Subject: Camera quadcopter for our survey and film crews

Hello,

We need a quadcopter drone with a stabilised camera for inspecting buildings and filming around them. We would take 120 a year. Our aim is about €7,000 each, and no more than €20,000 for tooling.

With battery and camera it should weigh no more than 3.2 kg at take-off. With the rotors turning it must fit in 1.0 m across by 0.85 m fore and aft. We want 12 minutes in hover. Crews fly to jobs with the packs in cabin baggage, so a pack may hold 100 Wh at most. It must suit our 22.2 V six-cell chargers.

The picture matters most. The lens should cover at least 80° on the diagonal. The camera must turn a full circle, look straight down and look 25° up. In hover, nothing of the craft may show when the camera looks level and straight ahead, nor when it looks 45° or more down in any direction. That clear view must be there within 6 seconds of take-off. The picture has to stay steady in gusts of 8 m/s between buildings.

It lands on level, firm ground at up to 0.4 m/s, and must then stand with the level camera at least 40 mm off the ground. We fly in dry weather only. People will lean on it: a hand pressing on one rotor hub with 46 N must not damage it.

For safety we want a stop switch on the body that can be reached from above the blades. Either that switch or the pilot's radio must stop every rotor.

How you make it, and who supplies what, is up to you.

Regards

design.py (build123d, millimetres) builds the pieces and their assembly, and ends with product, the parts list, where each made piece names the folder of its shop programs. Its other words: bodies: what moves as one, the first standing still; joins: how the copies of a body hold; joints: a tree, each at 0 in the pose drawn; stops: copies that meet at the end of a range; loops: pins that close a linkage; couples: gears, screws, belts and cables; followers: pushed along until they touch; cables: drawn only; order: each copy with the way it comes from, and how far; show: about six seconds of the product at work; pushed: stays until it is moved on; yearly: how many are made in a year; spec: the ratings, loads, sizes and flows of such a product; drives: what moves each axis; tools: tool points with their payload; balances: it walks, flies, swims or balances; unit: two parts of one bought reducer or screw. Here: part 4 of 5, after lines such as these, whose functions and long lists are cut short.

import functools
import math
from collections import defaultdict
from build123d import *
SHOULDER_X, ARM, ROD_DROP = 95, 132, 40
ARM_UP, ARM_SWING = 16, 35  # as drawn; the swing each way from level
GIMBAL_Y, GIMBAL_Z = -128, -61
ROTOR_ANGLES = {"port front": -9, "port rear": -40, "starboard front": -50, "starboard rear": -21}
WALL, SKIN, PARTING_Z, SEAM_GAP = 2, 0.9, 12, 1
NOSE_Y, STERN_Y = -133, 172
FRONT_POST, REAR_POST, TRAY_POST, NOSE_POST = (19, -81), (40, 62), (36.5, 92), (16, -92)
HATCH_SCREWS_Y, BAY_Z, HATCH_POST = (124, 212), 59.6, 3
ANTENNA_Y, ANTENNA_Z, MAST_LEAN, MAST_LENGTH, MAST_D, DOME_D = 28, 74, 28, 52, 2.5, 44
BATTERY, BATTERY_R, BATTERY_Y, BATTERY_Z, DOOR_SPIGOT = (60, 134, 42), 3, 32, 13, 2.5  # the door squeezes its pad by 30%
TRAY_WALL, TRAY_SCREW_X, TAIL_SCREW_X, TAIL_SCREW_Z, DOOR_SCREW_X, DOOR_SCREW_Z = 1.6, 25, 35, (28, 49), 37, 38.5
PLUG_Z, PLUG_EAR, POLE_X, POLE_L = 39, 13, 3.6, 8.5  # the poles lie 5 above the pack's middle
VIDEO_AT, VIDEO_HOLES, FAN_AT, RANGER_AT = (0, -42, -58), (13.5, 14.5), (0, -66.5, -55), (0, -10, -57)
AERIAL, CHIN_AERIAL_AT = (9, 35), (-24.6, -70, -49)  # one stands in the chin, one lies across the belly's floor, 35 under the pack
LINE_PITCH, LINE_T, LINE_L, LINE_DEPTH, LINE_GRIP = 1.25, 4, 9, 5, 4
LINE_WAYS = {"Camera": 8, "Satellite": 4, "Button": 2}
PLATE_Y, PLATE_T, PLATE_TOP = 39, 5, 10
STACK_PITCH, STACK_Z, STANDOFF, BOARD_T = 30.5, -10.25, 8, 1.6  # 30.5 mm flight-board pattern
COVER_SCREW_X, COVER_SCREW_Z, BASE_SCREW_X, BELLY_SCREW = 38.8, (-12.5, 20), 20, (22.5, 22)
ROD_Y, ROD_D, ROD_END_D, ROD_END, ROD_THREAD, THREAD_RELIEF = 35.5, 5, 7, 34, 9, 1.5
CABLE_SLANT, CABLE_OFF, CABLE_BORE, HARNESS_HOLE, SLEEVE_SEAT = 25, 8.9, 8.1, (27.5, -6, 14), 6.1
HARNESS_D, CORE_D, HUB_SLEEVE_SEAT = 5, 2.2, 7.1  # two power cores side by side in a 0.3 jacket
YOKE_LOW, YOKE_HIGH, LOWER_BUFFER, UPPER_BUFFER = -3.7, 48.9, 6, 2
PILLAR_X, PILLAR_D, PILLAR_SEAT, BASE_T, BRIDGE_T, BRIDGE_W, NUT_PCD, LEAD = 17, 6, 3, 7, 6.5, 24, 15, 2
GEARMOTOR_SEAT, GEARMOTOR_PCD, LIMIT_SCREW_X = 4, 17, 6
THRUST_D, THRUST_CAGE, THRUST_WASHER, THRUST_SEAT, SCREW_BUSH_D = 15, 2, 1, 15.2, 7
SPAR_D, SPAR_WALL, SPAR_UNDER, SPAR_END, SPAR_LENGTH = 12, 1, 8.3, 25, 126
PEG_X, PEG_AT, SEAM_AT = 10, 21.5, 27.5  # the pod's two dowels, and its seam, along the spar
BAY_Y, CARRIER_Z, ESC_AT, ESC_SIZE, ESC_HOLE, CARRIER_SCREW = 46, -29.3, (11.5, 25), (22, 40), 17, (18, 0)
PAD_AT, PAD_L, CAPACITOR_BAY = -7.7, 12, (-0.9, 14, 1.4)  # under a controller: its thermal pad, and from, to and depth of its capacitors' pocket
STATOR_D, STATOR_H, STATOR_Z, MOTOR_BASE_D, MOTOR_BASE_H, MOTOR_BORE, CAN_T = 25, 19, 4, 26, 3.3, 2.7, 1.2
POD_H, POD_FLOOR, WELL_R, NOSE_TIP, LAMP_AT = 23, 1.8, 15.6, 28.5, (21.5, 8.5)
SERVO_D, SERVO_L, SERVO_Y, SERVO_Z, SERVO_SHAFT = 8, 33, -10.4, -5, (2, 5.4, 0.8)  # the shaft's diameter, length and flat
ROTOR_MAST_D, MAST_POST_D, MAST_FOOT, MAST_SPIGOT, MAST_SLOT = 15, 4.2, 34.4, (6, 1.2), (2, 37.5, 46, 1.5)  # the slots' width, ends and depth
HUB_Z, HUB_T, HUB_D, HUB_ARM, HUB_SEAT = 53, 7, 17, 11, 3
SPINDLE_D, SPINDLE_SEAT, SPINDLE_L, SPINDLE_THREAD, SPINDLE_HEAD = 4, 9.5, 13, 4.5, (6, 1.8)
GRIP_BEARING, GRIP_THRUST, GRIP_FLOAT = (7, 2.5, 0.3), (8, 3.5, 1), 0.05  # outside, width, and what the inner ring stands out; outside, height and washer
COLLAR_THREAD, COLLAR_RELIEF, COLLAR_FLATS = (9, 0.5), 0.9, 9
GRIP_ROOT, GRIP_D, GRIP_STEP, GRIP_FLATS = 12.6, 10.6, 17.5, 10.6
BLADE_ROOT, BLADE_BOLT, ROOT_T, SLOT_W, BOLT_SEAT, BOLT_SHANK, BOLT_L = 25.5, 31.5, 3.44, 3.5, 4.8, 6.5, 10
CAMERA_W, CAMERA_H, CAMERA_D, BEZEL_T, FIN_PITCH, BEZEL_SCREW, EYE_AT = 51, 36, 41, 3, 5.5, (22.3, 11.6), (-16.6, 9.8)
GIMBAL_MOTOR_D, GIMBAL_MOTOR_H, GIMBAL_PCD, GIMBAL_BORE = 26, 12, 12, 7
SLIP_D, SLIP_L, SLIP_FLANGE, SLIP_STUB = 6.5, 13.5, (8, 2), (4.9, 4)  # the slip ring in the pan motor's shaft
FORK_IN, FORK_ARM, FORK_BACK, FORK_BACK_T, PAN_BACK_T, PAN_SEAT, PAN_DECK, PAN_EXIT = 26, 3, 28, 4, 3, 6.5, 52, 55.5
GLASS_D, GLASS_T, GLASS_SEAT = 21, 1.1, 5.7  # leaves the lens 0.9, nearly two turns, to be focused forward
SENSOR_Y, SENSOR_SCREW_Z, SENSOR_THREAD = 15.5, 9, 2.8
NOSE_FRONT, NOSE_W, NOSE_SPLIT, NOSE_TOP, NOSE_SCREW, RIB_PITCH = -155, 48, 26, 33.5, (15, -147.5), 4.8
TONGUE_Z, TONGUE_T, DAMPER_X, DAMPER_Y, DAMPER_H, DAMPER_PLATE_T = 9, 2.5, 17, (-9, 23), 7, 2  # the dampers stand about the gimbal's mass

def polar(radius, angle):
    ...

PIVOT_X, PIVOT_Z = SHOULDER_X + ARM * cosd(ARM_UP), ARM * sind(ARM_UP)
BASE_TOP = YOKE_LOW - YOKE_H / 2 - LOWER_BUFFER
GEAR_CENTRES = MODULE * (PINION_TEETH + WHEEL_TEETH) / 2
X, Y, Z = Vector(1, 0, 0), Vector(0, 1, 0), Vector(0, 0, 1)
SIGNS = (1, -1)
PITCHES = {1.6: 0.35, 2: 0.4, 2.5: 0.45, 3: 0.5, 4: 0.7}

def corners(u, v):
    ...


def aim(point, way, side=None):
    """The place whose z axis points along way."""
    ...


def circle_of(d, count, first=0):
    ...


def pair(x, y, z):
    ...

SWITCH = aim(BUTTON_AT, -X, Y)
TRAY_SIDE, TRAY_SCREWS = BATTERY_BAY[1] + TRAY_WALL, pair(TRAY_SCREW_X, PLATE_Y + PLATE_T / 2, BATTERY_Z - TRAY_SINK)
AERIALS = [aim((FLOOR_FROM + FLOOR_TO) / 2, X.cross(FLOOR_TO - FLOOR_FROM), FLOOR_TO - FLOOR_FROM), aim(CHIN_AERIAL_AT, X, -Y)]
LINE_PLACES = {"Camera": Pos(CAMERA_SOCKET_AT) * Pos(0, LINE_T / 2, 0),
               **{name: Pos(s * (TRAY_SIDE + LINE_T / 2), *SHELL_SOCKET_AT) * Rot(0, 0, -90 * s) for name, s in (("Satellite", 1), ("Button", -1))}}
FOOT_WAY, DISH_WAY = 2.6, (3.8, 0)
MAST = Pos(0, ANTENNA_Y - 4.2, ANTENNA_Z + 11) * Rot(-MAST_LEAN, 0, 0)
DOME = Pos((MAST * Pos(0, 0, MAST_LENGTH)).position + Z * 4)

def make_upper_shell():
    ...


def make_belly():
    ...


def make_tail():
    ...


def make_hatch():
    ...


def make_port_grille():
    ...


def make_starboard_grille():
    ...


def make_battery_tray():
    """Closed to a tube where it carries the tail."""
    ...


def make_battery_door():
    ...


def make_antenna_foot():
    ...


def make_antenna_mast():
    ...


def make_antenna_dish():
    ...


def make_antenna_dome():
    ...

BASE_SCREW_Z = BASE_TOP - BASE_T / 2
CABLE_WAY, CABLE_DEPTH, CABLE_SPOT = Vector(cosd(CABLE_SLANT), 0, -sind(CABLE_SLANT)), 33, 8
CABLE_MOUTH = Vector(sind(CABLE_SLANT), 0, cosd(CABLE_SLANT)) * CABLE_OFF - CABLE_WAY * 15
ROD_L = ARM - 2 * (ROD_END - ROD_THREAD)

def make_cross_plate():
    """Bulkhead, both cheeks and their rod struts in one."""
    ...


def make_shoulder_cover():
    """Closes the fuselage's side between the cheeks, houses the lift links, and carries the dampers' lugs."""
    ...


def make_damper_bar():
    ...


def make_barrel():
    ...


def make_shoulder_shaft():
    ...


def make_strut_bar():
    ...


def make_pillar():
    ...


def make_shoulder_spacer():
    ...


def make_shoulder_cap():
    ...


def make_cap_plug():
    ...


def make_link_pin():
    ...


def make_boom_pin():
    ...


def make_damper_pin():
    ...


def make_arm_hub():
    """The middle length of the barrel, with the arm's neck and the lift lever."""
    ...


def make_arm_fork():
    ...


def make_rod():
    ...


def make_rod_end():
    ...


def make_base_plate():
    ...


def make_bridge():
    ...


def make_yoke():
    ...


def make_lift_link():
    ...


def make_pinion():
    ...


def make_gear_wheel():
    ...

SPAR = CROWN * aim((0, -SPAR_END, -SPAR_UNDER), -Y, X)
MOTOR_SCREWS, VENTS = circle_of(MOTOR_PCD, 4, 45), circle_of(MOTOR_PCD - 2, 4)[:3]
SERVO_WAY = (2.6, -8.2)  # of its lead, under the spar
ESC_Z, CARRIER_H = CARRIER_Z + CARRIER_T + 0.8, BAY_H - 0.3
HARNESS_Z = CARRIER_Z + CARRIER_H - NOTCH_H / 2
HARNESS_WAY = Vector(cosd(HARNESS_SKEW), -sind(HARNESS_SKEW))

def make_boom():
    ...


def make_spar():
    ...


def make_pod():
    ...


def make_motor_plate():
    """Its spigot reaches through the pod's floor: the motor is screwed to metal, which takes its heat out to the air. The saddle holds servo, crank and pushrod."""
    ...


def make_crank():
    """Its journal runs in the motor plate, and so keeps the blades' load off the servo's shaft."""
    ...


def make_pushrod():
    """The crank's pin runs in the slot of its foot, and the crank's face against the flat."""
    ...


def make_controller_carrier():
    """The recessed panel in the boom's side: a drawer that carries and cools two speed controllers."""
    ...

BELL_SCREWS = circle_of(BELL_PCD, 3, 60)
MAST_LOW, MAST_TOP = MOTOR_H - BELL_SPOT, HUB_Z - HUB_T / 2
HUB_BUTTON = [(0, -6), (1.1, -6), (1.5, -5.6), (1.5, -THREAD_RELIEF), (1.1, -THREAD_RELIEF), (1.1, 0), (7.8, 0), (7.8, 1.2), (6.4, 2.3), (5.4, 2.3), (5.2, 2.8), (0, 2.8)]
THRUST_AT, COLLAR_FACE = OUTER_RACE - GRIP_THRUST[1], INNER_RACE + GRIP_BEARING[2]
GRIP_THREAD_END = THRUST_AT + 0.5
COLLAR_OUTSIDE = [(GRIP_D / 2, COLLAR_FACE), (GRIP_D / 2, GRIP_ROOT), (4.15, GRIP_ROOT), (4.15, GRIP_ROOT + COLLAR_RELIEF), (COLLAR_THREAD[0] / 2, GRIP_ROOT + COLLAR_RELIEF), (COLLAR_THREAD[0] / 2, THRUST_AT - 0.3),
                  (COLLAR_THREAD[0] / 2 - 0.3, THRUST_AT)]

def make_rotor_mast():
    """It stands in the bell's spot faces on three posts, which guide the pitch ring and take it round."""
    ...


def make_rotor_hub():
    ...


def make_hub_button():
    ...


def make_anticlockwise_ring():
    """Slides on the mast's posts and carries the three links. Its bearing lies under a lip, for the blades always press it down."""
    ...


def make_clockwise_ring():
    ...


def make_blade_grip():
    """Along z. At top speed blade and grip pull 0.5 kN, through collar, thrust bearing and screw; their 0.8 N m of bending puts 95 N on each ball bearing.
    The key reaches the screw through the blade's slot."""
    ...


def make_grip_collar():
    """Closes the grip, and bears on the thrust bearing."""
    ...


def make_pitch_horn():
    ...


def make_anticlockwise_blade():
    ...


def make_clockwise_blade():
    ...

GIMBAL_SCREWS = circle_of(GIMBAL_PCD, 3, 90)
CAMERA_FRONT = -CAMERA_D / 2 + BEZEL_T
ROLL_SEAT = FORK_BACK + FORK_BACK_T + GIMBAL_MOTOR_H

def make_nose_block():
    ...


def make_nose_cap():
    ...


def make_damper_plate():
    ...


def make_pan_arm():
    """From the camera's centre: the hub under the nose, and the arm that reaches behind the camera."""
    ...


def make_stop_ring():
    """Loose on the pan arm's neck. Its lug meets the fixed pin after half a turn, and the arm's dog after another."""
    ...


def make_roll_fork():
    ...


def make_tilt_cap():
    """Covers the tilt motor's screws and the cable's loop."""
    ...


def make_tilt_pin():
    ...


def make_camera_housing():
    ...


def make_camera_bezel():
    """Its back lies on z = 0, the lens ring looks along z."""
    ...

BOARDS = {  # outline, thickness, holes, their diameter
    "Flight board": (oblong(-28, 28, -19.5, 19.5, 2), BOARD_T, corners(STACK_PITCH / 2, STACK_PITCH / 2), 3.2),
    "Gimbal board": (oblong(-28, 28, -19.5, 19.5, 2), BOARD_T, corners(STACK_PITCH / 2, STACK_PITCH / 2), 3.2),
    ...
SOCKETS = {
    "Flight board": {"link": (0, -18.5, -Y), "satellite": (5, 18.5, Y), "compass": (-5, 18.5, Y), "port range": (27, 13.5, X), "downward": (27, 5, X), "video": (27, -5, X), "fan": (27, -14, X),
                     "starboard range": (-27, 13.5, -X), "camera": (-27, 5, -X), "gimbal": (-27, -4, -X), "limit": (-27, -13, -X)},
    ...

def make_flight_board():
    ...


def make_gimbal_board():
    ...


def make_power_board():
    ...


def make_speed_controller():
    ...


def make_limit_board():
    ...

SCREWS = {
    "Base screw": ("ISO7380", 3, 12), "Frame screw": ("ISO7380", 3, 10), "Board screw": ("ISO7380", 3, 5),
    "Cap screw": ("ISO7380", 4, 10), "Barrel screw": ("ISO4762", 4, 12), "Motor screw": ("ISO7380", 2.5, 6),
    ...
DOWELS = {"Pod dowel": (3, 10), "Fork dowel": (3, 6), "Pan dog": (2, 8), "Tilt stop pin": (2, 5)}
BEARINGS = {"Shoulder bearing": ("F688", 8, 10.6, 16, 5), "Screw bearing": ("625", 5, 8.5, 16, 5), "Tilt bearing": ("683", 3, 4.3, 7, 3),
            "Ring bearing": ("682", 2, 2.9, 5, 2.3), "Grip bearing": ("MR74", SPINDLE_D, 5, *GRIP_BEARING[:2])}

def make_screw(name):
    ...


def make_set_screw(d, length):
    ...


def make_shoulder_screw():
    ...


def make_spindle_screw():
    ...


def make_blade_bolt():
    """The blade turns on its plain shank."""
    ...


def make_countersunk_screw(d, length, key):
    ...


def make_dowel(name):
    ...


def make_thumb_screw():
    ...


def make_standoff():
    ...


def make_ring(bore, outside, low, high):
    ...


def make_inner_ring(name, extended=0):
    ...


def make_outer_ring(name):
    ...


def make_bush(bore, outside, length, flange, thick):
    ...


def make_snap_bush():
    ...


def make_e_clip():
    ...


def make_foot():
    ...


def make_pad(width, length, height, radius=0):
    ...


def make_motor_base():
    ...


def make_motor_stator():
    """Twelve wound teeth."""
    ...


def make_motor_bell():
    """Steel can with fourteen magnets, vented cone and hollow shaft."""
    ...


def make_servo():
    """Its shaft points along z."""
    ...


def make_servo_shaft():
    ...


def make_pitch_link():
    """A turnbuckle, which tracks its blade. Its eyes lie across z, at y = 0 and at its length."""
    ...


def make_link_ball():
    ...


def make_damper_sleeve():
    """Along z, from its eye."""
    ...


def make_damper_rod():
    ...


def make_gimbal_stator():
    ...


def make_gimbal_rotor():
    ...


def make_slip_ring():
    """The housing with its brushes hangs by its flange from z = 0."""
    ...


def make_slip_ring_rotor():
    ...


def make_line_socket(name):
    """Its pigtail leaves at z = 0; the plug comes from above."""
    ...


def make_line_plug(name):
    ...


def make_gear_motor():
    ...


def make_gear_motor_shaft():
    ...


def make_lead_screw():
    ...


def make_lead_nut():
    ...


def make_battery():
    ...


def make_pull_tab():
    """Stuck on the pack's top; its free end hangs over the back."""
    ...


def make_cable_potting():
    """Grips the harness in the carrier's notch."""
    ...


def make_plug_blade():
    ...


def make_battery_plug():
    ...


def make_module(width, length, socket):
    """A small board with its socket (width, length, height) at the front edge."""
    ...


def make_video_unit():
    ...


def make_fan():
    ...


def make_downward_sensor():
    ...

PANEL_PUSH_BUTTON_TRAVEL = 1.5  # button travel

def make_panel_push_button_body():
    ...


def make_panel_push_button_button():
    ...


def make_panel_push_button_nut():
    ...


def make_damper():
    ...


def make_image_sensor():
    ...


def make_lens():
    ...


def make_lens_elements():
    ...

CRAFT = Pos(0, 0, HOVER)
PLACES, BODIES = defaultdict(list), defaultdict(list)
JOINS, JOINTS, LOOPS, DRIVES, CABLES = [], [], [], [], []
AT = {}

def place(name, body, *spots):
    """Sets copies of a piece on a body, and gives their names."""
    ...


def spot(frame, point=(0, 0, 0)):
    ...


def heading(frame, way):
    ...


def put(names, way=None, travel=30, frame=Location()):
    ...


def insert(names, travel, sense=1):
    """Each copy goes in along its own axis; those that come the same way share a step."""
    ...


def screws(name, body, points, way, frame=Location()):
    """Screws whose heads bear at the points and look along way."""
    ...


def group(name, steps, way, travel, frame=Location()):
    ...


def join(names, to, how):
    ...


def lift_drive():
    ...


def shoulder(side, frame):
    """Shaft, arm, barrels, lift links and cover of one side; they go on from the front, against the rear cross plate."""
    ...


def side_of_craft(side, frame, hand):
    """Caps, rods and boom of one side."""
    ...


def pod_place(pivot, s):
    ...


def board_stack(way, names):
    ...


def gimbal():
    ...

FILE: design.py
def shells():
    here = Location()
    belly, upper, tail, door = place("Belly", "frame", here), place("Upper shell", "frame", here), place("Tail", "frame", here), place("Battery door", "frame", Pos(0, STERN_Y, 0))
    fan, ranger = place("Fan", "frame", aim(FAN_AT, Y, X)), place("Downward sensor", "frame", Pos(RANGER_AT))
    foot, mast = place("Antenna foot", "frame", Pos(0, ANTENNA_Y, ANTENNA_Z)), place("Antenna mast", "frame", MAST)
    dish, receiver, dome = place("Antenna dish", "frame", DOME), place("Satellite receiver", "frame", DOME * Pos(0, 0, -3)), place("Antenna dome", "frame", DOME)
    grilles = place("Port grille", "frame", here), place("Starboard grille", "frame", here)
    bay, aerials = place("Compass", "frame", Pos(0, 198, BAY_Z)), place("Radio aerial", "frame", *AERIALS)
    sockets, plugs = [{name: place(f"{name} {half}", "frame", at) for name, at in LINE_PLACES.items()} for half in ("socket", "plug")]
    inserts = place("Door insert", "frame", *[aim(p, Y) for p in pair(DOOR_SCREW_X, STERN_Y, DOOR_SCREW_Z)])
    foam = place("Battery pad", "frame", aim((0, STERN_Y - DOOR_SPIGOT, BATTERY_Z + BATTERY[2] / 2), -Y, X))
    join(fan + ranger + aerials + sockets["Camera"], belly, "glue"), join(foot, upper, "glue"), join(foot + dish, mast, "glue"), join(receiver + dome, dish, "glue")
    battery, tab = place("Battery", "frame", Pos(0, BATTERY_Y, BATTERY_Z)), place("Pull tab", "frame", Pos(0, BATTERY_Y + BATTERY[1], BATTERY_Z + BATTERY[2]))
    join([*grilles[0], *grilles[1], *bay], tail, "glue"), join(foam, door, "glue"), join(tab, battery, "glue")
    join(inserts, tail, "press")  # knurled, and pushed in hot
    keel = [*put(belly), *put(fan, Z, 30), *put(ranger, Z, 20), *put(place("Video unit", "frame", Pos(VIDEO_AT)), Z, 40),
            *screws("Small shell screw", "frame", [(x, y, 1.6) for x, y in corners(*VIDEO_HOLES)], Z, Pos(VIDEO_AT)), *insert(aerials, 5), *put(sockets["Camera"], Y, 8)]
    JOINTS.append({"name": "arming button", "type": "slide", "on": "frame", "moves": "button", "at": spot(SWITCH, (0, 0, 1.5)), "axis": heading(SWITCH, -Z), "range": [0, PANEL_PUSH_BUTTON_TRAVEL],
                   "holds_by": ["Arming button-1", "Arming switch-1"]})
    plug = place("Battery plug", "frame", Pos(0, BATTERY_Y, PLUG_Z)) + place("Plug blade", "frame", *[Pos(p) for p in pair(POLE_X, BATTERY_Y, PLUG_Z)])
    tube = place("Battery tray", "frame", here)
    join(sockets["Satellite"] + sockets["Button"], tube, "glue")
    tray = [*put(tube), *put(plug, -Y, 18), *screws("Small shell screw", "frame", pair(PLUG_EAR, BATTERY_Y - 9, PLUG_Z), -Y)]
    antenna = [*put(upper), *put(foot, Z, 10), *insert(mast, 12), *put(dish, Z, 12, MAST), *put(receiver, Z, 8), *put(dome, Z, 8),
               *insert(place("Arming switch", "frame", SWITCH) + place("Arming button", "button", SWITCH), 26), *insert(place("Button nut", "frame", SWITCH), 24, -1)]
    stern = [*put(tail), *put(grilles[0], X, 12), *put(grilles[1], -X, 12), *insert(inserts, 8), *put(bay, Z, 20)]
    # The camera is plugged in from above before the upper shell goes on, and that shell's two leads behind it before the tail does.
    # As the tail slides on, the compass's lead passes the notch into the bay; it is plugged in there before the hatch closes
    hatch = [*put(place("Hatch", "frame", here), Z, 20), *screws("Small shell screw", "frame", [(0, y, BAY_Z + HATCH_POST - WALL) for y in HATCH_SCREWS_Y], -Z)]
    return [*group("belly", keel, -Z, 90), *screws("Frame screw", "frame", [(x, y, BASE_TOP - BASE_T - 3) for x, y in corners(*BELLY_SCREW)], -Z),
            *group("tray", tray, Z, 60), *insert(place("Tray screw", "frame", *[Pos(p) for p in TRAY_SCREWS]), 10), *screws("Shell screw", "frame", pair(*TRAY_POST, BATTERY_Z), Z),
            *put(sockets["Satellite"], X, 8), *put(sockets["Button"], -X, 8),
            *group("gimbal", gimbal(), -Y, 70), *screws("Shell screw", "frame", pair(*NOSE_POST, TONGUE_Z + TONGUE_T), Z), *insert(plugs["Camera"], 8),
            *group("upper shell", antenna, Z, 70), *screws("Shell screw", "frame", pair(*FRONT_POST, PARTING_Z + 3), Z), *screws("Shell screw", "frame", pair(*REAR_POST, PARTING_Z - 3), -Z),
            *insert(plugs["Satellite"] + plugs["Button"], 7), *group("tail", stern, Y, 105), *screws("Shell screw", "frame", [p for z in TAIL_SCREW_Z for p in pair(TAIL_SCREW_X, STERN_Y, z)], Y), *hatch,
            *group("battery", [*put(battery), *put(tab, Z, 40)], Y, 225), *group("door", [*put(door), *put(foam, -Y, 12)], Y, 15),
            *insert(place("Thumb screw", "frame", *[aim(p, Y) for p in pair(DOOR_SCREW_X, STERN_Y + 2.5, DOOR_SCREW_Z)]), 10)]


def cross_plate(way):
    face = way * (PLATE_Y + PLATE_T)
    plate = place("Cross plate", "frame", Pos(0, min(face, way * PLATE_Y), 0))
    steps = put(plate, Y * way, 12) + screws("Base screw", "frame", pair(BASE_SCREW_X, face, BASE_SCREW_Z), Y * way)
    if way > 0:
        bushes = place("Snap bush", "frame", *[aim(p, Y) for p in pair(HARNESS_HOLE[0], face, HARNESS_HOLE[1])])
        join(bushes, plate, "snap")
        steps += insert(bushes, 9)
    return steps


SIDES = [("port", Location(), -1), ("starboard", Rot(0, 0, 180), 1)]
BODIES["frame"] = []
ORDER = [*lift_drive(), *cross_plate(1), *[step for side, frame, _ in SIDES for step in shoulder(side, frame)], *cross_plate(-1)]
BOOMS, ROTORS = zip(*[side_of_craft(*side) for side in SIDES])
ORDER += [*BOOMS[0], *BOOMS[1], *board_stack(-1, ["Flight board", "Gimbal board"]), *board_stack(1, ["Power board"]), *shells(), *ROTORS[0], *ROTORS[1]]


# ================================================================ Cables
# Battery rail, 22.2 V from the pack, 21 A in hover: two 12 AWG leads, soldered into the power board, push on to the battery plug's tails (one bullet a pin, one a socket).
#   One harness a side (2 x 1.5 mm2 ETFE, four signal cores in the gaps) goes to the two speed controllers in the boom, each with 200 uF at its bridges, and from each
#   of these three phases (18 AWG silicone, 8 A, 17 A peak) to its motor. The flight board reads a shunt on each side and holds it to 27 A, the pack to 57 A;
#   a controller that loses its motor's back voltage (a blocked rotor) shuts its bridges.
# The latching button is main switch and stop (its lead, through an in-line plug, on a 1 A fuse). It drives two transistors in the pack's return, which charge the 1300 uF
#   with 1.2 A, a tenth of a second after the blades meet at the soonest. With the button out nothing draws current.
# Armed rail, 22.2 V, 0.45 A through the button, on a 1 A fuse: gate drivers and processors of the speed controllers (harness), each lamp behind a 0.1 A fuse, and the four
#   pitch servos (0.06 A each, 0.15 A peak; driver and encoder built in), whose leads branch from the harness's armed, return and signal cores in the drawer. The rail's
#   transistor conducts only while the pilot has armed by radio, so button or radio stops every rotor and servo, and a pack that is pushed in starts none.
# 12 V, 3.5 A at most, from a 5 A converter on a 4 A fuse of its own (2.4 A), which the button enables, armed or not, to the gimbal board: the lift's H-bridge (one lead,
#   with the encoder) and three bridges (one lead a motor, with its encoder, 0.9 A peak). Roll's and tilt's leads and the green one pass the pan axis in the slip ring, six circuits each.
#   The green lead ends in an in-line plug; its socket's three pigtails go to the video unit, to the gimbal board (inertial sensor) and to the flight board (5 V).
# 5 V, 1.8 A from a 3 A converter on a 2 A fuse of its own, through three 1 A contacts of the link to the flight board. There a diode and 100 uF keep the processor up, and four
#   resettable fuses guard the branches, one lead a unit: video unit with its two aerials 2 A; camera and focus sensor 0.5; fan, limit board, downward and range sensors 0.5;
#   satellite receiver (through an in-line plug) and compass 0.2.
# Leads that pass closed bores are threaded with their contacts crimped on, and get their housings after; so does the harness its XT30.
SIGNAL_GREEN = "#74d41c"

def lead(d, colour, *stops):
    """A cable from corner to corner, bent at a little over three diameters; a body's name says what carries the corners after it."""
    body, path = "frame", []
    for stop in stops:
        if isinstance(stop, str):
            body = stop
        else:
            path.append((body, Vector(stop)))
    ways = [(b - a).normalized() for (_, a), (_, b) in zip(path, path[1:])]
    through = [(*path[0], ways[0])]
    for (body, corner), before, after in zip(path[1:], ways, ways[1:]):
        back = 3.1 * d * math.tan(math.radians(before.get_angle(after)) / 2)
        through += [(body, corner - before * back, before), (body, corner + after * back, after)]
    through.append((*path[-1], ways[-1]))
    CABLES.append({"d": d, "finish": f"{colour} plastic", "through": [[body, spot(Location(), point), heading(Location(), way)] for body, point, way in through]})


def within(frame, *points):
    return [(frame * Pos(p)).position for p in points]


def socket(board, name, out, copy=1):
    """Where a lead ends on a board, and the corner so far out of its plug."""
    u, v, way = SOCKETS[board][name]
    end = Vector(u, v, {1: BOARDS[board][1], -1: 0, 0: BOARDS[board][1] + 1.4}[way.Z])
    return within(CRAFT.inverse() * AT[f"{board}-{copy}"], end, end + way * out)


def flight(name, out):
    return socket("Flight board", name, out)[::-1]


def line_plug(name, out):
    """The corner so far above an in-line plug, and where its lead ends."""
    return within(LINE_PLACES[name], (0, 0, LINE_L + LINE_GRIP + out), (0, 0, LINE_L + LINE_GRIP))


def pigtail(name, out, across=0):
    return within(LINE_PLACES[name], (across, 0, 0), (across, 0, -out))


def side_cables(side, frame, s, first):
    arm, pivot, boom = frame * Pos(SHOULDER_X, 0, 0) * Rot(0, -ARM_UP, 0), frame * Pos(PIVOT_X, 0, PIVOT_Z), f"{side} boom"
    plus, minus = [[socket("Speed controller", name, 0, first + k)[0] for k in (0, 1)] for name in ("supply", "return")]
    notch, way = Vector(-1.25, 0, HARNESS_Z), Vector(HARNESS_WAY.X, s * HARNESS_WAY.Y)
    entry = within(pivot, notch + way * 8.5)[0]
    # The sag in the fuselage and the bow under the fork give the length that the arm takes as it swings down
    lead(HARNESS_D, "black", *socket("Power board", side, 23), (s * 35, 24, -29), (s * 36, -5, -37), (s * 38, -5, -5), (s * 59, 0, 3),
         f"{side} arm", *within(arm, CABLE_MOUTH - CABLE_WAY * 6, CABLE_MOUTH + CABLE_WAY * CABLE_DEPTH, (71, 0, 0.9), (82, 0, -15.6)),
         boom, *within(pivot, (-24, s * 60, -40), notch - way * 9), entry)
    lead(CORE_D, "red", boom, *[p - Z * 0.15 for p in plus])
    lead(CORE_D, "black", boom, minus[0], *within(pivot, (ESC_AT[0], 0, ESC_Z + 6)), minus[1])
    signals = [socket("Speed controller", "signal", 4.5, first + k) for k in (0, 1)]
    for t, (end, corner) in zip(SIGNS, signals):
        lead(1, "grey", boom, entry, *within(pivot, (ESC_AT[0] - t, t * 12, ESC_Z + 5), (ESC_AT[0] - t, t * 48.5, ESC_Z + 5)), corner, end)
    for k, t in enumerate(SIGNS):
        pod = pod_place(pivot, t)
        for n, phase in enumerate("ABC", -1):
            # Loosely twisted in the spar: pulled straight, they give the 20 that the drawer takes as it comes out
            coil = [(*polar(3.3, 270 + 120 * n + 90 * j), SPAR_LENGTH - 20 - 7 * j) for j in range(13)]
            lead(2.3, "black", boom, socket("Speed controller", phase, 0, first + k)[0], *within(pivot, (ESC_AT[0] + t * 3 * n, t * 39, ESC_Z + 5.2)),
                 *within(pod * SPAR, (2.3 * n, 0, SPAR_LENGTH + 2), *coil, (2.3 * n, -2.2, 9), (2.3 * n, -2.2, -0.6)), *within(pod, (2.3 * n, -16.8, 2.2), (2.3 * n, -MOTOR_BASE_D / 2 - 0.2, 1.5)))
        coil = [(*polar(1.6, 90 * j), SPAR_LENGTH - 22 - 3 * j) for j in range(27)]
        lead(1, "red", boom, *socket("Speed controller", "lamp", 5.2, first + k), *within(pod * SPAR, (-4, 0, SPAR_LENGTH + 2), (0, 0, SPAR_LENGTH - 18), *coil, (0, 0, 22), (-4, -0.5, 8), (-4, -1.8, -0.5)),
             *within(pod, (-4.1, -18, 2.8), (-4.1, -13.9, 1), *[(*polar(14.3, -90 - 22.5 * n), 1) for n in range(2, 8)], (-1, 14.2, 1.2), (0, LAMP_AT[0], 10.4)))
        lead(1, "grey", boom, signals[k][1], *within(pod * SPAR, (SERVO_WAY[0], SERVO_WAY[1] - 0.8, SPAR_LENGTH + 3), (SERVO_WAY[0], SERVO_WAY[1] - 0.8, 60), (*SERVO_WAY, 44), (*SERVO_WAY, SEAM_AT - 1)),
             *within(pod, (1.5, SERVO_Y - SERVO_L, SERVO_Z + 1.5)))
    lead(1.2, "black", (s * 14, NOSE_FRONT + 10, 20.6), (s * 13.6, -141, 21.3), (s * 11, -128, 25), (s * 11, -71, 22), (s * 34, -56, 18), *flight(f"{side} range", 6))


def gimbal_cables():
    centre, top = Pos(0, GIMBAL_Y, GIMBAL_Z), TONGUE_Z + TONGUE_T + DAMPER_H
    lead(1.2, "black", *socket("Gimbal board", "pan", 5), (30, -70, top - 1.6), (10, -72, top - 1.6), (9, -100, top - 1.6), (5, GIMBAL_Y + 12, top - 1.6))
    back = ROLL_SEAT - 1.7
    brushes, stub = top + DAMPER_PLATE_T + SLIP_FLANGE[1], top + DAMPER_PLATE_T - SLIP_L - SLIP_STUB[1] - GIMBAL_Z
    for s, name in zip(SIGNS, ("roll", "tilt")):
        lead(1.1, "black", *socket("Gimbal board", name, 19), (s * 7, -118, brushes + 4.5), (s * 1.7, GIMBAL_Y - 1, brushes + 4.5), (s * 1.7, GIMBAL_Y - 1, brushes))
    lead(2, SIGNAL_GREEN, (0, GIMBAL_Y + 1.5, brushes), (0, GIMBAL_Y + 1.5, brushes + 7), *line_plug("Camera", 18))
    lead(1.1, "black", "pan", *within(centre, (-1.2, 1.1, stub), (-1.2, 1.1, 55.7), (-1.2, 27, 53.5), (-1.2, 48, 30), (-1.2, 48.2, 21), (-13, 48, 16), (-20, back, 0), (-GIMBAL_MOTOR_D / 2, back, 0)))
    lead(1.1, "black", "pan", *within(centre, (-1.2, -0.9, stub), (-1.2, -0.9, 54.6), (-1.2, 12, 54.6), (-16, 22, 53), (-22, 36, 14)), "roll", *within(centre, (-31, 30, 2), (-32.6, 0.5, 1.6), (-FORK_IN, 0.5, 1.6)))
    lead(2, SIGNAL_GREEN, "pan", *within(centre, (1, -0.4, stub), (1, -0.4, 55.2), (1, 12, 55.2), (14, 21, 55), (15, 33, 42), (15, 43, 22), (17, 36, 10), (29, 33.6, 1), (25, 34, -14), (0, 36, -16.5)),
         "roll", *within(centre, (-20, 36, -9), (-34.2, 26, -0.8), (-34.2, 0, -0.8)), "tilt", *within(centre, (-8.2, 0, -0.8), (-8.2, SENSOR_Y - 3, -0.8)))
    lead(1.6, SIGNAL_GREEN, *pigtail("Camera", 12, 3.5), (4, -70.5, -22), (4, -70.5, -35), (4, -52, -38), (4, -52, VIDEO_AT[2] + 12))
    lead(1.2, "grey", *pigtail("Camera", 5.5, -4), (-11, -72, STACK_Z + 6.5), (-35, -72, STACK_Z + 6.5), *socket("Gimbal board", "camera", 8)[::-1])
    lead(1.2, "red", *pigtail("Camera", 9, -1), (-10, -73, -7), (-39, -73, -7), *flight("camera", 12))
    lead(0.8, "grey", "tilt", *within(centre, (EYE_AT[0], CAMERA_FRONT + 0.4, EYE_AT[1]), (-8.5, CAMERA_FRONT + 0.9, EYE_AT[1]), (-8.5, SENSOR_Y - 3, 9)))


def fuselage_cables():
    for s, colour in zip(SIGNS, ("black", "red")):
        end, corner = [p + X * s * POLE_X for p in socket("Power board", "battery", PLATE_Y + PLATE_T + STANDOFF - BATTERY_Y + 11)]
        lead(4.4, colour, end, corner, (corner.X, corner.Y, PLUG_Z - 20))
        lead(5.6, colour, (corner.X, corner.Y, PLUG_Z - 20), (corner.X, corner.Y, PLUG_Z - 6))
    lead(2.4, "grey", *socket("Power board", "link", 9), *flight("link", 10))
    lead(2, "red", *socket("Power board", "drives", 7.5), (-38, 52, -31), (-30, 28, -36), (-30, -40, -39), *socket("Gimbal board", "supply", 9)[::-1])
    lead(1.6, "black", *socket("Power board", "arming", 26), *pigtail("Button", 33)[::-1])
    lead(1.6, "black", *within(SWITCH, (0, 0, -22), (0, 0, -31)), (-13, 22, 60), (-35, 52, 59), (-35, 72, 64), *line_plug("Button", 11))
    floor, chin = [within(at, (0, -AERIAL[1] / 2, 1.7), (0, -AERIAL[1] / 2 - 5, 4)) for at in AERIALS]
    lead(1.2, "black", *floor, (16.5, 72, -33), (16.5, 36, -42), (16.5, 0, -46), (19, -48.5, -50), (10.8, -48.5, -50))
    lead(1.2, "black", *chin, (-20, -60, -36), (-20, -48.5, -50), (-10.8, -48.5, -50))
    lead(2.2, "grey", (10, -GEAR_CENTRES, 32), (25, -30, 32), (37, -65, 14), *socket("Gimbal board", "lift", 11)[::-1])
    lead(1.5, "grey", *socket("Gimbal board", "link", 7), *flight("gimbal", 7))
    lead(1.4, "grey", *socket("Limit board", "link", 8), (-12, 23, -4), (-12, 23, -40), (-12, -46, -40), (-37, -55, -35), *flight("limit", 9))
    lead(1.4, "grey", (8, RANGER_AT[1], RANGER_AT[2] + 2.5), (13, -16, -42), (13, -46, -41), (40, -56, -33), *flight("downward", 13))
    for s, colour in zip(SIGNS, ("red", "black")):
        lead(1.4, colour, (8 - s * 0.8, -55 + s * 0.8, VIDEO_AT[2] + 12), *[Vector(p) + (-s * 0.8, 0, s * 0.9) for p in ((10, -58, -37), (36.8, -60, -31.8))], *[p + Z * s * 0.9 for p in flight("video", 9)])
    lead(1, "red", (9, FAN_AT[1] + 2, FAN_AT[2] + 12.5), (11, -63, -35), (32, -57, -32), *flight("fan", 4.5))
    lead(1.4, "grey", (0, 192, BAY_Z + 2.4), (0, 180, BAY_Z + 2.4), (-5, 160, BAY_Z + 1.2), (-5, 134, BAY_Z + 1.2), (-6.8, 112, BAY_Z + 2), (-6.8, 94, BAY_Z + 2), (-24, 40, 62), (-33, 10, 59), (-33, -22, 57), *flight("compass", 34))
    lead(2, SIGNAL_GREEN, *within(DOME, (*DISH_WAY, -3), (*DISH_WAY, -11)), (4.5, 46, 113), (0, ANTENNA_Y + FOOT_WAY, ANTENNA_Z + 17.9), (0, ANTENNA_Y + FOOT_WAY, 59), (35, 52, 59), (35, 72, 64), *line_plug("Satellite", 11))
    lead(1.6, "grey", *pigtail("Satellite", 40), (31, 72, -32), (30, 28, -38), (32, -48.5, -40), (32, -48.5, 26), *flight("satellite", 18))


for (side, frame, hand), first in zip(SIDES, (1, 3)):
    side_cables(side, frame, -hand, first)
gimbal_cables()
fuselage_cables()


def copies(name, piece):
    return [at * piece for at in PLACES[name]]


if __name__ == "__main__":
    assembly = Compound(children=[
        *copies("Upper shell", make_upper_shell()),  # Upper shell
        *copies("Belly", make_belly()),  # Belly
        *copies("Tail", make_tail()),  # Tail
        *copies("Hatch", make_hatch()),  # Hatch
        *copies("Port grille", make_port_grille()),  # Port grille
        *copies("Starboard grille", make_starboard_grille()),  # Starboard grille
        *copies("Battery tray", make_battery_tray()),  # Battery tray
        *copies("Battery door", make_battery_door()),  # Battery door
        *copies("Antenna foot", make_antenna_foot()),  # Antenna foot
        *copies("Antenna mast", make_antenna_mast()),  # Antenna mast
        *copies("Antenna dish", make_antenna_dish()),  # Antenna dish
        *copies("Antenna dome", make_antenna_dome()),  # Antenna dome
        *copies("Cross plate", make_cross_plate()),  # Cross plate
        *copies("Shoulder cover", make_shoulder_cover()),  # Shoulder cover
        *copies("Damper bar", make_damper_bar()),  # Damper bar
        *copies("Damper pin", make_damper_pin()),  # Damper pin
        *copies("Barrel", make_barrel()),  # Barrel
        *copies("Shoulder shaft", make_shoulder_shaft()),  # Shoulder shaft
        *copies("Shoulder spacer", make_shoulder_spacer()),  # Shoulder spacer
        *copies("Shoulder cap", make_shoulder_cap()),  # Shoulder cap
        *copies("Cap plug", make_cap_plug()),  # Cap plug
        *copies("Strut bar", make_strut_bar()),  # Strut bar
        *copies("Arm hub", make_arm_hub()),  # Arm hub
        *copies("Arm fork", make_arm_fork()),  # Arm fork
        *copies("Rod", make_rod()),  # Rod
        *copies("Rod end", make_rod_end()),  # Rod end
        *copies("Base plate", make_base_plate()),  # Base plate
        *copies("Bridge", make_bridge()),  # Bridge
        *copies("Pillar", make_pillar()),  # Pillar
        *copies("Yoke", make_yoke()),  # Yoke
        *copies("Lift link", make_lift_link()),  # Lift link
        *copies("Link pin", make_link_pin()),  # Link pin
        *copies("Boom pin", make_boom_pin()),  # Boom pin
        *copies("Pinion", make_pinion()),  # Pinion
        *copies("Gear wheel", make_gear_wheel()),  # Gear wheel
        *copies("Boom", make_boom()),  # Boom
        *copies("Spar", make_spar()),  # Spar
        *copies("Pod", make_pod()),  # Pod
        *copies("Motor plate", make_motor_plate()),  # Motor plate
        *copies("Controller carrier", make_controller_carrier()),  # Controller carrier
        *copies("Rotor mast", make_rotor_mast()),  # Rotor mast
        *copies("Rotor hub", make_rotor_hub()),  # Rotor hub
        *copies("Hub button", make_hub_button()),  # Hub button
        *copies("Anticlockwise ring", make_anticlockwise_ring()),  # Anticlockwise ring
        *copies("Clockwise ring", make_clockwise_ring()),  # Clockwise ring
        *copies("Crank", make_crank()),  # Crank
        *copies("Pushrod", make_pushrod()),  # Pushrod
        *copies("Grip collar", make_grip_collar()),  # Grip collar
        *copies("Blade grip", make_blade_grip()),  # Blade grip
        *copies("Pitch horn", make_pitch_horn()),  # Pitch horn
        *copies("Anticlockwise blade", make_anticlockwise_blade()),  # Anticlockwise blade
        *copies("Clockwise blade", make_clockwise_blade()),  # Clockwise blade
        *copies("Nose block", make_nose_block()),  # Nose block
        *copies("Nose cap", make_nose_cap()),  # Nose cap
        *copies("Damper plate", make_damper_plate()),  # Damper plate
        *copies("Pan arm", make_pan_arm()),  # Pan arm
        *copies("Stop ring", make_stop_ring()),  # Stop ring
        *copies("Roll fork", make_roll_fork()),  # Roll fork
        *copies("Tilt cap", make_tilt_cap()),  # Tilt cap
        *copies("Tilt pin", make_tilt_pin()),  # Tilt pin
        *copies("Camera housing", make_camera_housing()),  # Camera housing
        *copies("Camera bezel", make_camera_bezel()),  # Camera bezel
        *copies("Flight board", make_flight_board()),  # Flight board
        *copies("Gimbal board", make_gimbal_board()),  # Gimbal board
        *copies("Power board", make_power_board()),  # Power board
        *copies("Speed controller", make_speed_controller()),  # Speed controller
        *copies("Limit board", make_limit_board()),  # Limit board
        *copies("Motor base", make_motor_base()),  # Motor base
        *copies("Motor stator", make_motor_stator()),  # Motor stator
        *copies("Motor bell", make_motor_bell()),  # Motor bell
        *copies("Pitch servo", make_servo()),  # Pitch servo
        *copies("Pitch servo shaft", make_servo_shaft()),  # Pitch servo shaft
        *copies("Pitch link", make_pitch_link()),  # Pitch link
        *copies("Link ball", make_link_ball()),  # Link ball
        *copies("Damper sleeve", make_damper_sleeve()),  # Damper sleeve
        *copies("Damper rod", make_damper_rod()),  # Damper rod
        *copies("Gimbal stator", make_gimbal_stator()),  # Gimbal stator
        *copies("Gimbal rotor", make_gimbal_rotor()),  # Gimbal rotor
        *copies("Slip ring", make_slip_ring()),  # Slip ring
        *copies("Slip ring rotor", make_slip_ring_rotor()),  # Slip ring rotor
        *copies("Camera socket", make_line_socket("Camera")),  # Camera socket
        *copies("Camera plug", make_line_plug("Camera")),  # Camera plug
        *copies("Satellite socket", make_line_socket("Satellite")),  # Satellite socket
        *copies("Satellite plug", make_line_plug("Satellite")),  # Satellite plug
        *copies("Button socket", make_line_socket("Button")),  # Button socket
        *copies("Button plug", make_line_plug("Button")),  # Button plug
        *copies("Gear motor", make_gear_motor()),  # Gear motor
        *copies("Gear motor shaft", make_gear_motor_shaft()),  # Gear motor shaft
        *copies("Lead screw", make_lead_screw()),  # Lead screw
        *copies("Lead nut", make_lead_nut()),  # Lead nut
        *copies("Battery", make_battery()),  # Battery
        *copies("Battery plug", make_battery_plug()),  # Battery plug
        *copies("Video unit", make_video_unit()),  # Video unit
        *copies("Fan", make_fan()),  # Fan
        *copies("Downward sensor", make_downward_sensor()),  # Downward sensor
        *copies("Damper", make_damper()),  # Damper
        *copies("Image sensor", make_image_sensor()),  # Image sensor
        *copies("Lens", make_lens()),  # Lens
        *copies("Lens elements", make_lens_elements()),  # Lens elements
        *copies("Plug blade", make_plug_blade()),  # Plug blade
        *copies("Standoff", make_standoff()),  # Standoff
        *copies("Thumb screw", make_thumb_screw()),  # Thumb screw
        *copies("Snap bush", make_snap_bush()),  # Snap bush
        *copies("Pull tab", make_pull_tab()),  # Pull tab
        *copies("Cable potting", make_cable_potting()),  # Cable potting
        *copies("Motor bearing", make_ring(4.02, 8, 0, 3)),  # Motor bearing
        *copies("Arming switch", make_panel_push_button_body()),  # Arming switch
        *copies("Arming button", make_panel_push_button_button()),  # Arming button
        *copies("Button nut", make_panel_push_button_nut()),  # Button nut
        *copies("Strut screw", make_shoulder_screw()),  # Strut screw
        *copies("Pin clip", make_e_clip()),  # Pin clip
        *copies("Gear set screw", make_set_screw(3, 4)),  # Gear set screw
        *copies("Crank set screw", make_set_screw(2, 2)),  # Crank set screw
        *copies("Pod dowel", make_dowel("Pod dowel")),  # Pod dowel
        *copies("Fork dowel", make_dowel("Fork dowel")),  # Fork dowel
        *copies("Stop pin", make_screw("Stop pin")),  # Stop pin
        *copies("Pan dog", make_dowel("Pan dog")),  # Pan dog
        *copies("Tilt stop pin", make_dowel("Tilt stop pin")),  # Tilt stop pin
        *copies("Countersunk screw", make_countersunk_screw(2, 6, 1.3)),  # Countersunk screw
        *copies("Tray screw", make_countersunk_screw(3, 8, 2)),  # Tray screw
        *copies("Yoke bush", make_bush(6, 8, 10, 12, 1)),  # Yoke bush
        *copies("Fork bush", make_bush(4, 5.5, 4, 9.5, 0.75)),  # Fork bush
        *copies("Screw bush", make_bush(5, SCREW_BUSH_D, 3.8, 11, 1)),  # Screw bush
        *copies("Thrust washer", make_ring(5.04, THRUST_D, 0, THRUST_WASHER)),  # Thrust washer
        *copies("Thrust cage", make_ring(5.06, THRUST_D, 0, THRUST_CAGE)),  # Thrust cage
        *copies("Yoke magnet", make_ring(0, 4, 0, 2)),  # Yoke magnet
        *copies("Lower buffer", make_ring(6, 11, 0, LOWER_BUFFER)),  # Lower buffer
        *copies("Upper buffer", make_ring(6, 11, 0, UPPER_BUFFER)),  # Upper buffer
        *copies("Washer", make_ring(3.2, 7, 0, 0.5)),  # Washer
        *copies("Hub sleeve", make_ring(6, 7, 0, 20)),  # Hub sleeve
        *copies("Pan sleeve", make_ring(5, 6, 0, 7.5)),  # Pan sleeve
        *copies("Tilt sleeve", make_ring(5, 6, 0, 3.5)),  # Tilt sleeve
        *copies("Fork sleeve", make_ring(10, 10.9, 0, 5)),  # Fork sleeve
        *copies("Arm liner", make_ring(7, 8, 0, 48)),  # Arm liner
        *copies("Foot", make_foot()),  # Foot
        *copies("Door insert", make_ring(3, 4, -4, 0)),  # Door insert
        *copies("Front glass", make_ring(0, GLASS_D, 0, GLASS_T)),  # Front glass
        *copies("Focus sensor", make_ring(0, 6, 0, 2.4)),  # Focus sensor
        *copies("Thermal pad", make_pad(20, PAD_L, 1)),  # Thermal pad
        *copies("Navigation lamp", make_pad(15, 6, 4.2)),  # Navigation lamp
        *copies("Range sensor", make_pad(7, 6, 4)),  # Range sensor
        *copies("Satellite receiver", make_pad(18, 18, 4.4)),  # Satellite receiver
        *copies("Compass", make_module(16, 12, (6, 4.3, 2.9))),  # Compass
        *copies("Radio aerial", make_module(*AERIAL, (3, 3, 1.3))),  # Radio aerial
        *copies("Battery pad", make_pad(40, 34, 5)),  # Battery pad
        *copies("Shoulder bearing inner ring", make_inner_ring("Shoulder bearing")),  # Shoulder bearing inner ring
        *copies("Shoulder bearing outer ring", make_outer_ring("Shoulder bearing")),  # Shoulder bearing outer ring
        *copies("Screw bearing inner ring", make_inner_ring("Screw bearing")),  # Screw bearing inner ring
        *copies("Screw bearing outer ring", make_outer_ring("Screw bearing")),  # Screw bearing outer ring
        *copies("Tilt bearing inner ring", make_inner_ring("Tilt bearing")),  # Tilt bearing inner ring
        *copies("Tilt bearing outer ring", make_outer_ring("Tilt bearing")),  # Tilt bearing outer ring
        *copies("Ring bearing inner ring", make_inner_ring("Ring bearing")),  # Ring bearing inner ring
        *copies("Ring bearing outer ring", make_outer_ring("Ring bearing")),  # Ring bearing outer ring
        *copies("Grip bearing inner ring", make_inner_ring("Grip bearing", GRIP_BEARING[2])),  # Grip bearing inner ring
        *copies("Grip bearing outer ring", make_outer_ring("Grip bearing")),  # Grip bearing outer ring
        *copies("Grip thrust race", make_ring(SPINDLE_D + 0.2, GRIP_THRUST[0], 0, GRIP_THRUST[1] - GRIP_THRUST[2])),  # Grip thrust race
        *copies("Grip thrust washer", make_ring(SPINDLE_D, GRIP_THRUST[0] - 0.2, 0, GRIP_THRUST[2])),  # Grip thrust washer
        *copies("Base screw", make_screw("Base screw")),  # Base screw
        *copies("Frame screw", make_screw("Frame screw")),  # Frame screw
        *copies("Board screw", make_screw("Board screw")),  # Board screw
        *copies("Cap screw", make_screw("Cap screw")),  # Cap screw
        *copies("Barrel screw", make_screw("Barrel screw")),  # Barrel screw
        *copies("Motor screw", make_screw("Motor screw")),  # Motor screw
        *copies("Hub screw", make_screw("Hub screw")),  # Hub screw
        *copies("Blade bolt", make_blade_bolt()),  # Blade bolt
        *copies("Spindle screw", make_spindle_screw()),  # Spindle screw
        *copies("Link screw", make_screw("Link screw")),  # Link screw
        *copies("Bezel screw", make_screw("Bezel screw")),  # Bezel screw
        *copies("Short M2 screw", make_screw("Short M2 screw")),  # Short M2 screw
        *copies("M2 screw", make_screw("M2 screw")),  # M2 screw
        *copies("Long M2 screw", make_screw("Long M2 screw")),  # Long M2 screw
        *copies("Nose cap screw", make_screw("Nose cap screw")),  # Nose cap screw
        *copies("Pan screw", make_screw("Pan screw")),  # Pan screw
        *copies("Shell screw", make_screw("Shell screw")),  # Shell screw
        *copies("Cover screw", make_screw("Cover screw")),  # Cover screw
        *copies("Small shell screw", make_screw("Small shell screw")),  # Small shell screw
    ])

GREY, BLACK, ANODISED = "#b4b7aa paint", "#1d1d1a plastic", "black anodised"
MADE = {
    ("PA12", GREY): ["Upper shell", "Belly", "Tail", "Hatch", "Battery door", "Antenna dish", "Antenna dome", "Boom", "Pod"],
    ("PA12", BLACK): ["Port grille", "Starboard grille", "Battery tray", "Antenna foot", "Shoulder cover", "Stop ring"],
    ("PA6-GF30", BLACK): ["Anticlockwise blade", "Clockwise blade"],
    ("aluminium 7075-T6", ANODISED): ["Cross plate", "Arm hub", "Arm fork", "Rod", "Rod end", "Lift link", "Damper bar", "Gear wheel", "Rotor mast", "Rotor hub",
                                      "Anticlockwise ring", "Clockwise ring", "Blade grip", "Grip collar", "Pitch horn"],
    ("aluminium 6061-T6", ANODISED): ["Barrel", "Shoulder spacer", "Shoulder cap", "Cap plug", "Strut bar", "Base plate", "Bridge", "Yoke", "Spar", "Hub button", "Nose block", "Nose cap",
                                      "Damper plate", "Pan arm", "Roll fork", "Tilt cap", "Camera housing", "Camera bezel"],
    ("aluminium 6061-T6", GREY): ["Controller carrier", "Motor plate"],
    ("hardened shaft steel", "steel"): ["Shoulder shaft", "Pillar"],
    ("stainless steel 303", "stainless steel"): ["Link pin", "Boom pin", "Pinion", "Pushrod"],
    ("phosphor bronze", "bronze"): ["Crank"],
    ("spring steel", "blackened steel"): ["Antenna mast"],
    ("stainless steel 303", "blackened steel"): ["Tilt pin", "Damper pin"],
    ("FR4", "green"): list(BOARDS),
}


def thread(d, start, end, male=False, pitch=None):
    return {"male": male, "d": d, "pitch": pitch or PITCHES[d], "from": list(start), "to": list(end)}


def threads(d, points, z0, z1):
    return [thread(d, (x, y, z0), (x, y, z1)) for x, y in points]


def unit(name, material, finish, grams, **more):
    return {"bought": name, "material": material, "finish": finish, "grams": grams, **more}


ROTOR_MOTOR = "brushless outrunner motor 2519, 420 KV, 12N14P, magnets N42SH, 24 V 420 W, hollow shaft 4"  # a size wound to order, to fit the slim pods
PITCH_SERVO = "round micro servo 8 mm: planetary gear motor with encoder and one-wire driver, 24 V 1.5 W, 0.06 N m"
BALL_LINK = "helicopter turnbuckle pitch link with two ball ends for M1.6, 24 to 28 mm"
GRIP_THRUST_BEARING = "thrust ball bearing F4-8M, 4 x 8 x 3.5"
GIMBAL_MOTOR = "brushless gimbal motor 2205, 7 mm hollow shaft, magnetic encoder, 12 V 6 W, 0.04 N m"
OIL_DAMPER = "miniature oil damper 6.5 mm with 4 mm eyes, 31 to 46 long, 0.5 N s/mm"
SLIP_RING = "capsule slip ring 6.5 mm, 18 circuits of 1 A, one pair coaxial for serial video"
THRUST_BEARING = "needle thrust bearing AXK 0515 with two washers AS 0515"
GEAR_MOTOR = "planetary gear motor 24 mm, 19:1, 12 V 15 W, 450 rpm, 0.2 N m, encoder"
LEAD_SCREW = "lead screw Tr8 x 2, rolled, ends machined, with bronze flange nut"
LENS = "wide-angle lens M12 x 0.5, nine elements, f/2.8, 84 degrees"
BATTERY_PLUG = "blind-mating battery plug, 60 A, two blades, bullet tails"
PUSH_BUTTON = "panel push button 12 mm, latching, flush, 2 A"
BOUGHT = {
    "Motor base": unit(ROTOR_MOTOR, "aluminium 7075", ANODISED, 7, threads=threads(2.5, MOTOR_SCREWS, 0, MOTOR_BASE_H)),
    "Motor stator": unit(ROTOR_MOTOR, "copper on silicon steel", "copper", 50),
    "Motor bearing": unit(ROTOR_MOTOR, "bearing steel 100Cr6", "steel", 0.6),
    "Motor bell": unit(ROTOR_MOTOR, "aluminium and steel", ANODISED, 36, threads=threads(2.5, BELL_SCREWS, MAST_LOW, STATOR_Z + STATOR_H + 0.3)),
    "Pitch servo": unit(PITCH_SERVO, "steel and copper", "steel", 6.5), "Pitch servo shaft": unit(PITCH_SERVO, "steel C45", "steel", 0.2),
    "Pitch link": unit(BALL_LINK, "stainless steel 303", "stainless steel", 0.8), "Link ball": unit(BALL_LINK, "stainless steel 420", "stainless steel", 0.1),
    "Grip thrust race": unit(GRIP_THRUST_BEARING, "bearing steel 100Cr6", "steel", 0.4), "Grip thrust washer": unit(GRIP_THRUST_BEARING, "bearing steel 100Cr6", "steel", 0.2),
    "Damper sleeve": unit(OIL_DAMPER, "aluminium 6061-T6", ANODISED, 1.7), "Damper rod": unit(OIL_DAMPER, "aluminium 7075", ANODISED, 0.9),
    "Gimbal stator": unit(GIMBAL_MOTOR, "aluminium and copper", ANODISED, 14, threads=threads(2, GIMBAL_SCREWS, 0, 3.6)),
    "Gimbal rotor": unit(GIMBAL_MOTOR, "aluminium and steel", ANODISED, 9, threads=threads(2, GIMBAL_SCREWS, GIMBAL_MOTOR_H, GIMBAL_MOTOR_H - 3.5)),
    "Slip ring": unit(SLIP_RING, "PBT-GF30", BLACK, 1), "Slip ring rotor": unit(SLIP_RING, "epoxy with gold-plated rings", BLACK, 0.8),

    "Thrust cage": unit(THRUST_BEARING, "bearing steel 100Cr6", "steel", 0.8), "Thrust washer": unit(THRUST_BEARING, "bearing steel 100Cr6", "steel", 1.2),
    **{f"{name} {half}": unit(f"in-line connector pair 1.25 mm, {ways}-way, keyed and latching, 1 A", "PA66", "white plastic", round(share * (ways + 2), 2))
       for name, ways in LINE_WAYS.items() for half, share in (("socket", 0.05), ("plug", 0.04))},
    "Gear motor": unit(GEAR_MOTOR, "steel and zinc", "steel", 92, threads=threads(2.5, circle_of(GEARMOTOR_PCD, 4, 45), 0, -4)),
    "Gear motor shaft": unit(GEAR_MOTOR, "steel C45", "steel", 2.3),
    "Lead screw": unit(LEAD_SCREW, "stainless steel 304", "stainless steel", 26),
    "Lead nut": unit(LEAD_SCREW, "phosphor bronze", "bronze", 9),
    "Battery": unit("lithium polymer battery pack 6S, 22.2 V, 4500 mAh, 100 Wh, 70 A, with protection board, thermistor and key groove", "lithium polymer in a hard case", "dark grey plastic", 570),
    "Battery plug": unit(BATTERY_PLUG, "PBT-GF30 V0", "yellow plastic", 3),
    "Plug blade": unit(BATTERY_PLUG, "brass C260", "brass", 1.3),
    "Video unit": unit("video processor and radio module with heat sink, 5 V 6 W", "aluminium on FR4", "aluminium", 26),
    "Fan": unit("axial fan 25 x 25 x 10, 5 V 0.6 W", "pbt, glass-filled", BLACK, 7),
    "Downward sensor": unit("optical flow and range sensor module, 5 V 0.5 W", "FR4", BLACK, 4),
    "Range sensor": unit("infrared range sensor module, 5 V 0.1 W", "FR4", BLACK, 0.5),
    "Focus sensor": unit("laser focus sensor module 6 mm, 3.3 V 0.05 W", "FR4", BLACK, 0.2),
    "Satellite receiver": unit("satellite receiver module with patch antenna 18 x 18, 5 V 0.2 W", "ceramic on FR4", "tan plastic", 6),
    "Compass": unit("three-axis compass module with JST SH socket, 5 V 0.02 W", "FR4", "green plastic", 1.5),
    "Radio aerial": unit("2.4 GHz strip aerial 35 x 9 with U.FL socket, self-adhesive", "FR4", BLACK, 0.7),
    "Navigation lamp": unit("LED navigation lamp module, 24 V 0.3 W", "PC", "#9a9d90 plastic", 0.8),
    "Image sensor": unit("camera module 1/2.3 inch 12 MP with serial video output, inertial sensor and M12 mount, 5 V 1 W", "FR4", BLACK, 5, threads=[thread(12, (0, 0, 13), (0, 0, 3), pitch=0.5)]),
    "Lens": unit(LENS, "aluminium 6061-T6", ANODISED, 5, threads=[thread(12, (0, 0, 17), (0, 0, 8), True, 0.5)]),
    "Lens elements": unit(LENS, "glass", "clear", 6),
    "Front glass": unit("coated optical window 21 x 1.1", "glass", "#8f8a66 glass", 1),
    "Arming switch": unit(PUSH_BUTTON, "stainless steel 304", "stainless steel", 5, threads=[thread(12, (0, 0, 0), (0, 0, -12), True, 0.75)]),
    "Arming button": unit(PUSH_BUTTON, "stainless steel 304", "stainless steel", 0.8),
    "Button nut": unit(PUSH_BUTTON, "nickel brass", "nickel", 1.1, threads=[thread(12, (0, 0, -2), (0, 0, -5), pitch=0.75)]),
    "Damper": unit("gimbal damper ball 8 x 7, for 4 mm holes", "silicone", "black rubber", 0.4),
    "Lower buffer": unit("rubber buffer ring 6 x 11 x 6", "rubber NBR", "black rubber", 0.5),
    "Upper buffer": unit("rubber buffer ring 6 x 11 x 2", "rubber NBR", "black rubber", 0.2),
    "Battery pad": unit("foam pad 40 x 34 x 5, self-adhesive", "foam", "black foam", 1),
    "Thermal pad": unit("thermal pad 20 x 12 x 1, self-adhesive", "silicone", "grey rubber", 0.5),
    "Yoke bush": unit("flanged plain bush 6 x 8 x 10, flange 12, plastic", "filled pa6 with solid lubricant", "dark grey plastic", 0.41),
    "Fork bush": unit("flanged plain bush 4 x 5.5 x 4, flange 9.5, plastic", "filled pa6 with solid lubricant", "dark grey plastic", 0.12),
    "Screw bush": unit("flanged plain bush 5 x 7 x 3.8, flange 11, plastic", "filled pa6 with solid lubricant", "dark grey plastic", 0.18),
    "Foot": unit("conical bump stop 15 x 13, cellular polyurethane, 11 N/mm, self-adhesive", "foam", "grey foam", 0.6),
    "Snap bush": unit("snap bushing for a 14 mm hole in a 5 mm panel, bore 12", "PA6", BLACK, 0.35),
    "Hub sleeve": unit("insulating sleeve, tube 7 x 6, cut to 20", "PA12", BLACK, 0.2),
    "Pan sleeve": unit("insulating sleeve, tube 6 x 5, cut to 7.5", "PA12", BLACK, 0.07),
    "Tilt sleeve": unit("insulating sleeve, tube 6 x 5, cut to 3.5", "PA12", BLACK, 0.03),
    "Fork sleeve": unit("insulating sleeve, 10.9 x 10 x 5", "PA12", BLACK, 0.08),
    "Arm liner": unit("insulating sleeve, tube 8 x 7, cut to 48", "PA12", BLACK, 0.6),
    "Cable potting": unit("silicone potting compound, neutral curing", "silicone", "black rubber", 0.3),
    "Pull tab": unit("pull tab 20 x 76 x 0.2, self-adhesive", "PET", BLACK, 0.4, flexible=True),
    "Strut screw": unit("shoulder screw 4 x 12, M3", "stainless steel 304", "blackened steel", 2.2, threads=[thread(3, (0, 0, -12), (0, 0, -17), True)]),
    "Spindle screw": unit("low-head shoulder screw 4 x 13, M3, class 12.9", "alloy steel 42CrMo4", "blackened steel", 1.8, threads=[thread(3, (0, 0, -SPINDLE_L), (0, 0, -SPINDLE_L - SPINDLE_THREAD), True)]),
    "Blade bolt": unit("helicopter blade bolt M3 x 10, plain shank 6.5, class 12.9", "alloy steel 42CrMo4", "blackened steel", 0.8, threads=[thread(3, (0, 0, -BOLT_SHANK), (0, 0, -BOLT_L), True)]),
    "Thumb screw": unit("knurled thumb screw M3 x 8, with collar", "stainless steel 304", "blackened steel", 3.7, threads=[thread(3, (0, 0, 0), (0, 0, -8), True)]),
    "Standoff": unit("male-female hexagon standoff M3 x 8 + 5, aluminium", "aluminium 6061-T6", "aluminium", 0.6, threads=[thread(3, (0, 0, 0), (0, 0, -5), True), thread(3, (0, 0, STANDOFF), (0, 0, 2))]),
    "Pin clip": {"bought": "DIN6799 3.2"}, "Gear set screw": {"bought": "ISO4026 M3x4"}, "Crank set screw": {"bought": "ISO4026 M2x2"},
    "Countersunk screw": {"bought": "ISO10642 M2x6", "finish": "blackened steel"},
    "Tray screw": {"bought": "ISO10642 M3x8", "finish": "blackened steel"},
    **{name: {"bought": f"ISO2338 {d}x{length}"} for name, (d, length) in DOWELS.items()},
    "Yoke magnet": {"bought": "MAGNET 4x2"}, "Washer": {"bought": "ISO7089 M3", "finish": "blackened steel"},
    "Door insert": {"bought": "INSERT M3x4"},
    **{f"{name} {ring} ring": {"bought": f"BEARING {sizes[0]}"} for name, sizes in BEARINGS.items() for ring in ("inner", "outer")},
    **{f"{name} {ring} ring": unit(kind, "bearing steel 100Cr6", "steel", grams) for name, kind, weights in (
        ("Shoulder bearing", "flanged ball bearing F688, 8 x 16 x 5, shielded", (1.4, 3.2)), ("Ring bearing", "ball bearing 682, 2 x 5 x 2.3, shielded", (0.06, 0.14)),
        ("Grip bearing", "ball bearing MR74 with extended inner ring, 4 x 7 x 2.5 / 3.1, shielded", (0.13, 0.22))) for ring, grams in zip(("inner", "outer"), weights)},
    **{name: {"bought": f"{standard} {'M' * (standard != 'TAPPING')}{d}x{length}", "finish": "blackened steel"} for name, (standard, d, length) in SCREWS.items()},
}
# Threads by which two made pieces screw together
PLANNED = {
    "Rod": [thread(4, (0, 0, z), (0, 0, z + s * (ROD_THREAD - THREAD_RELIEF)), True) for z, s in ((0, 1), (ROD_L, -1))],
    "Rod end": [thread(4, (0, 0, ROD_END), (0, 0, ROD_END - ROD_THREAD - THREAD_RELIEF))],
    "Rotor hub": [*threads(3, [(0, 0)], HUB_T / 2, MAST_SPIGOT[1] - HUB_T / 2), *[thread(3, *[(*polar(SPINDLE_SEAT - depth, 120 * k), 0) for depth in (0, SPINDLE_THREAD + 0.8)]) for k in range(3)]],
    "Blade grip": [thread(COLLAR_THREAD[0], (0, 0, GRIP_ROOT), (0, 0, GRIP_THREAD_END), pitch=COLLAR_THREAD[1]), thread(3, (0, SLOT_W / 2, BLADE_BOLT), (0, 5.4, BLADE_BOLT))],
    "Grip collar": [thread(COLLAR_THREAD[0], (0, 0, THRUST_AT), (0, 0, COLLAR_OUTSIDE[3][1]), True, COLLAR_THREAD[1])],
    "Hub button": [thread(3, (0, 0, HUB_BUTTON[0][1]), (0, 0, -THREAD_RELIEF), True)],
}
ROTOR_JOINTS = {f"{name} rotor": -1 if name.startswith("port") else 1 for name in ROTOR_ANGLES}


def pitching(port, starboard):
    return {f"{name} pitch": port if name.startswith("port") else starboard for name in ROTOR_ANGLES}


def flying(turns, seconds, **moves):
    return {"move": {**{name: hand * 360 * turns for name, hand in ROTOR_JOINTS.items()}, **moves}, "seconds": seconds, "steady": True}
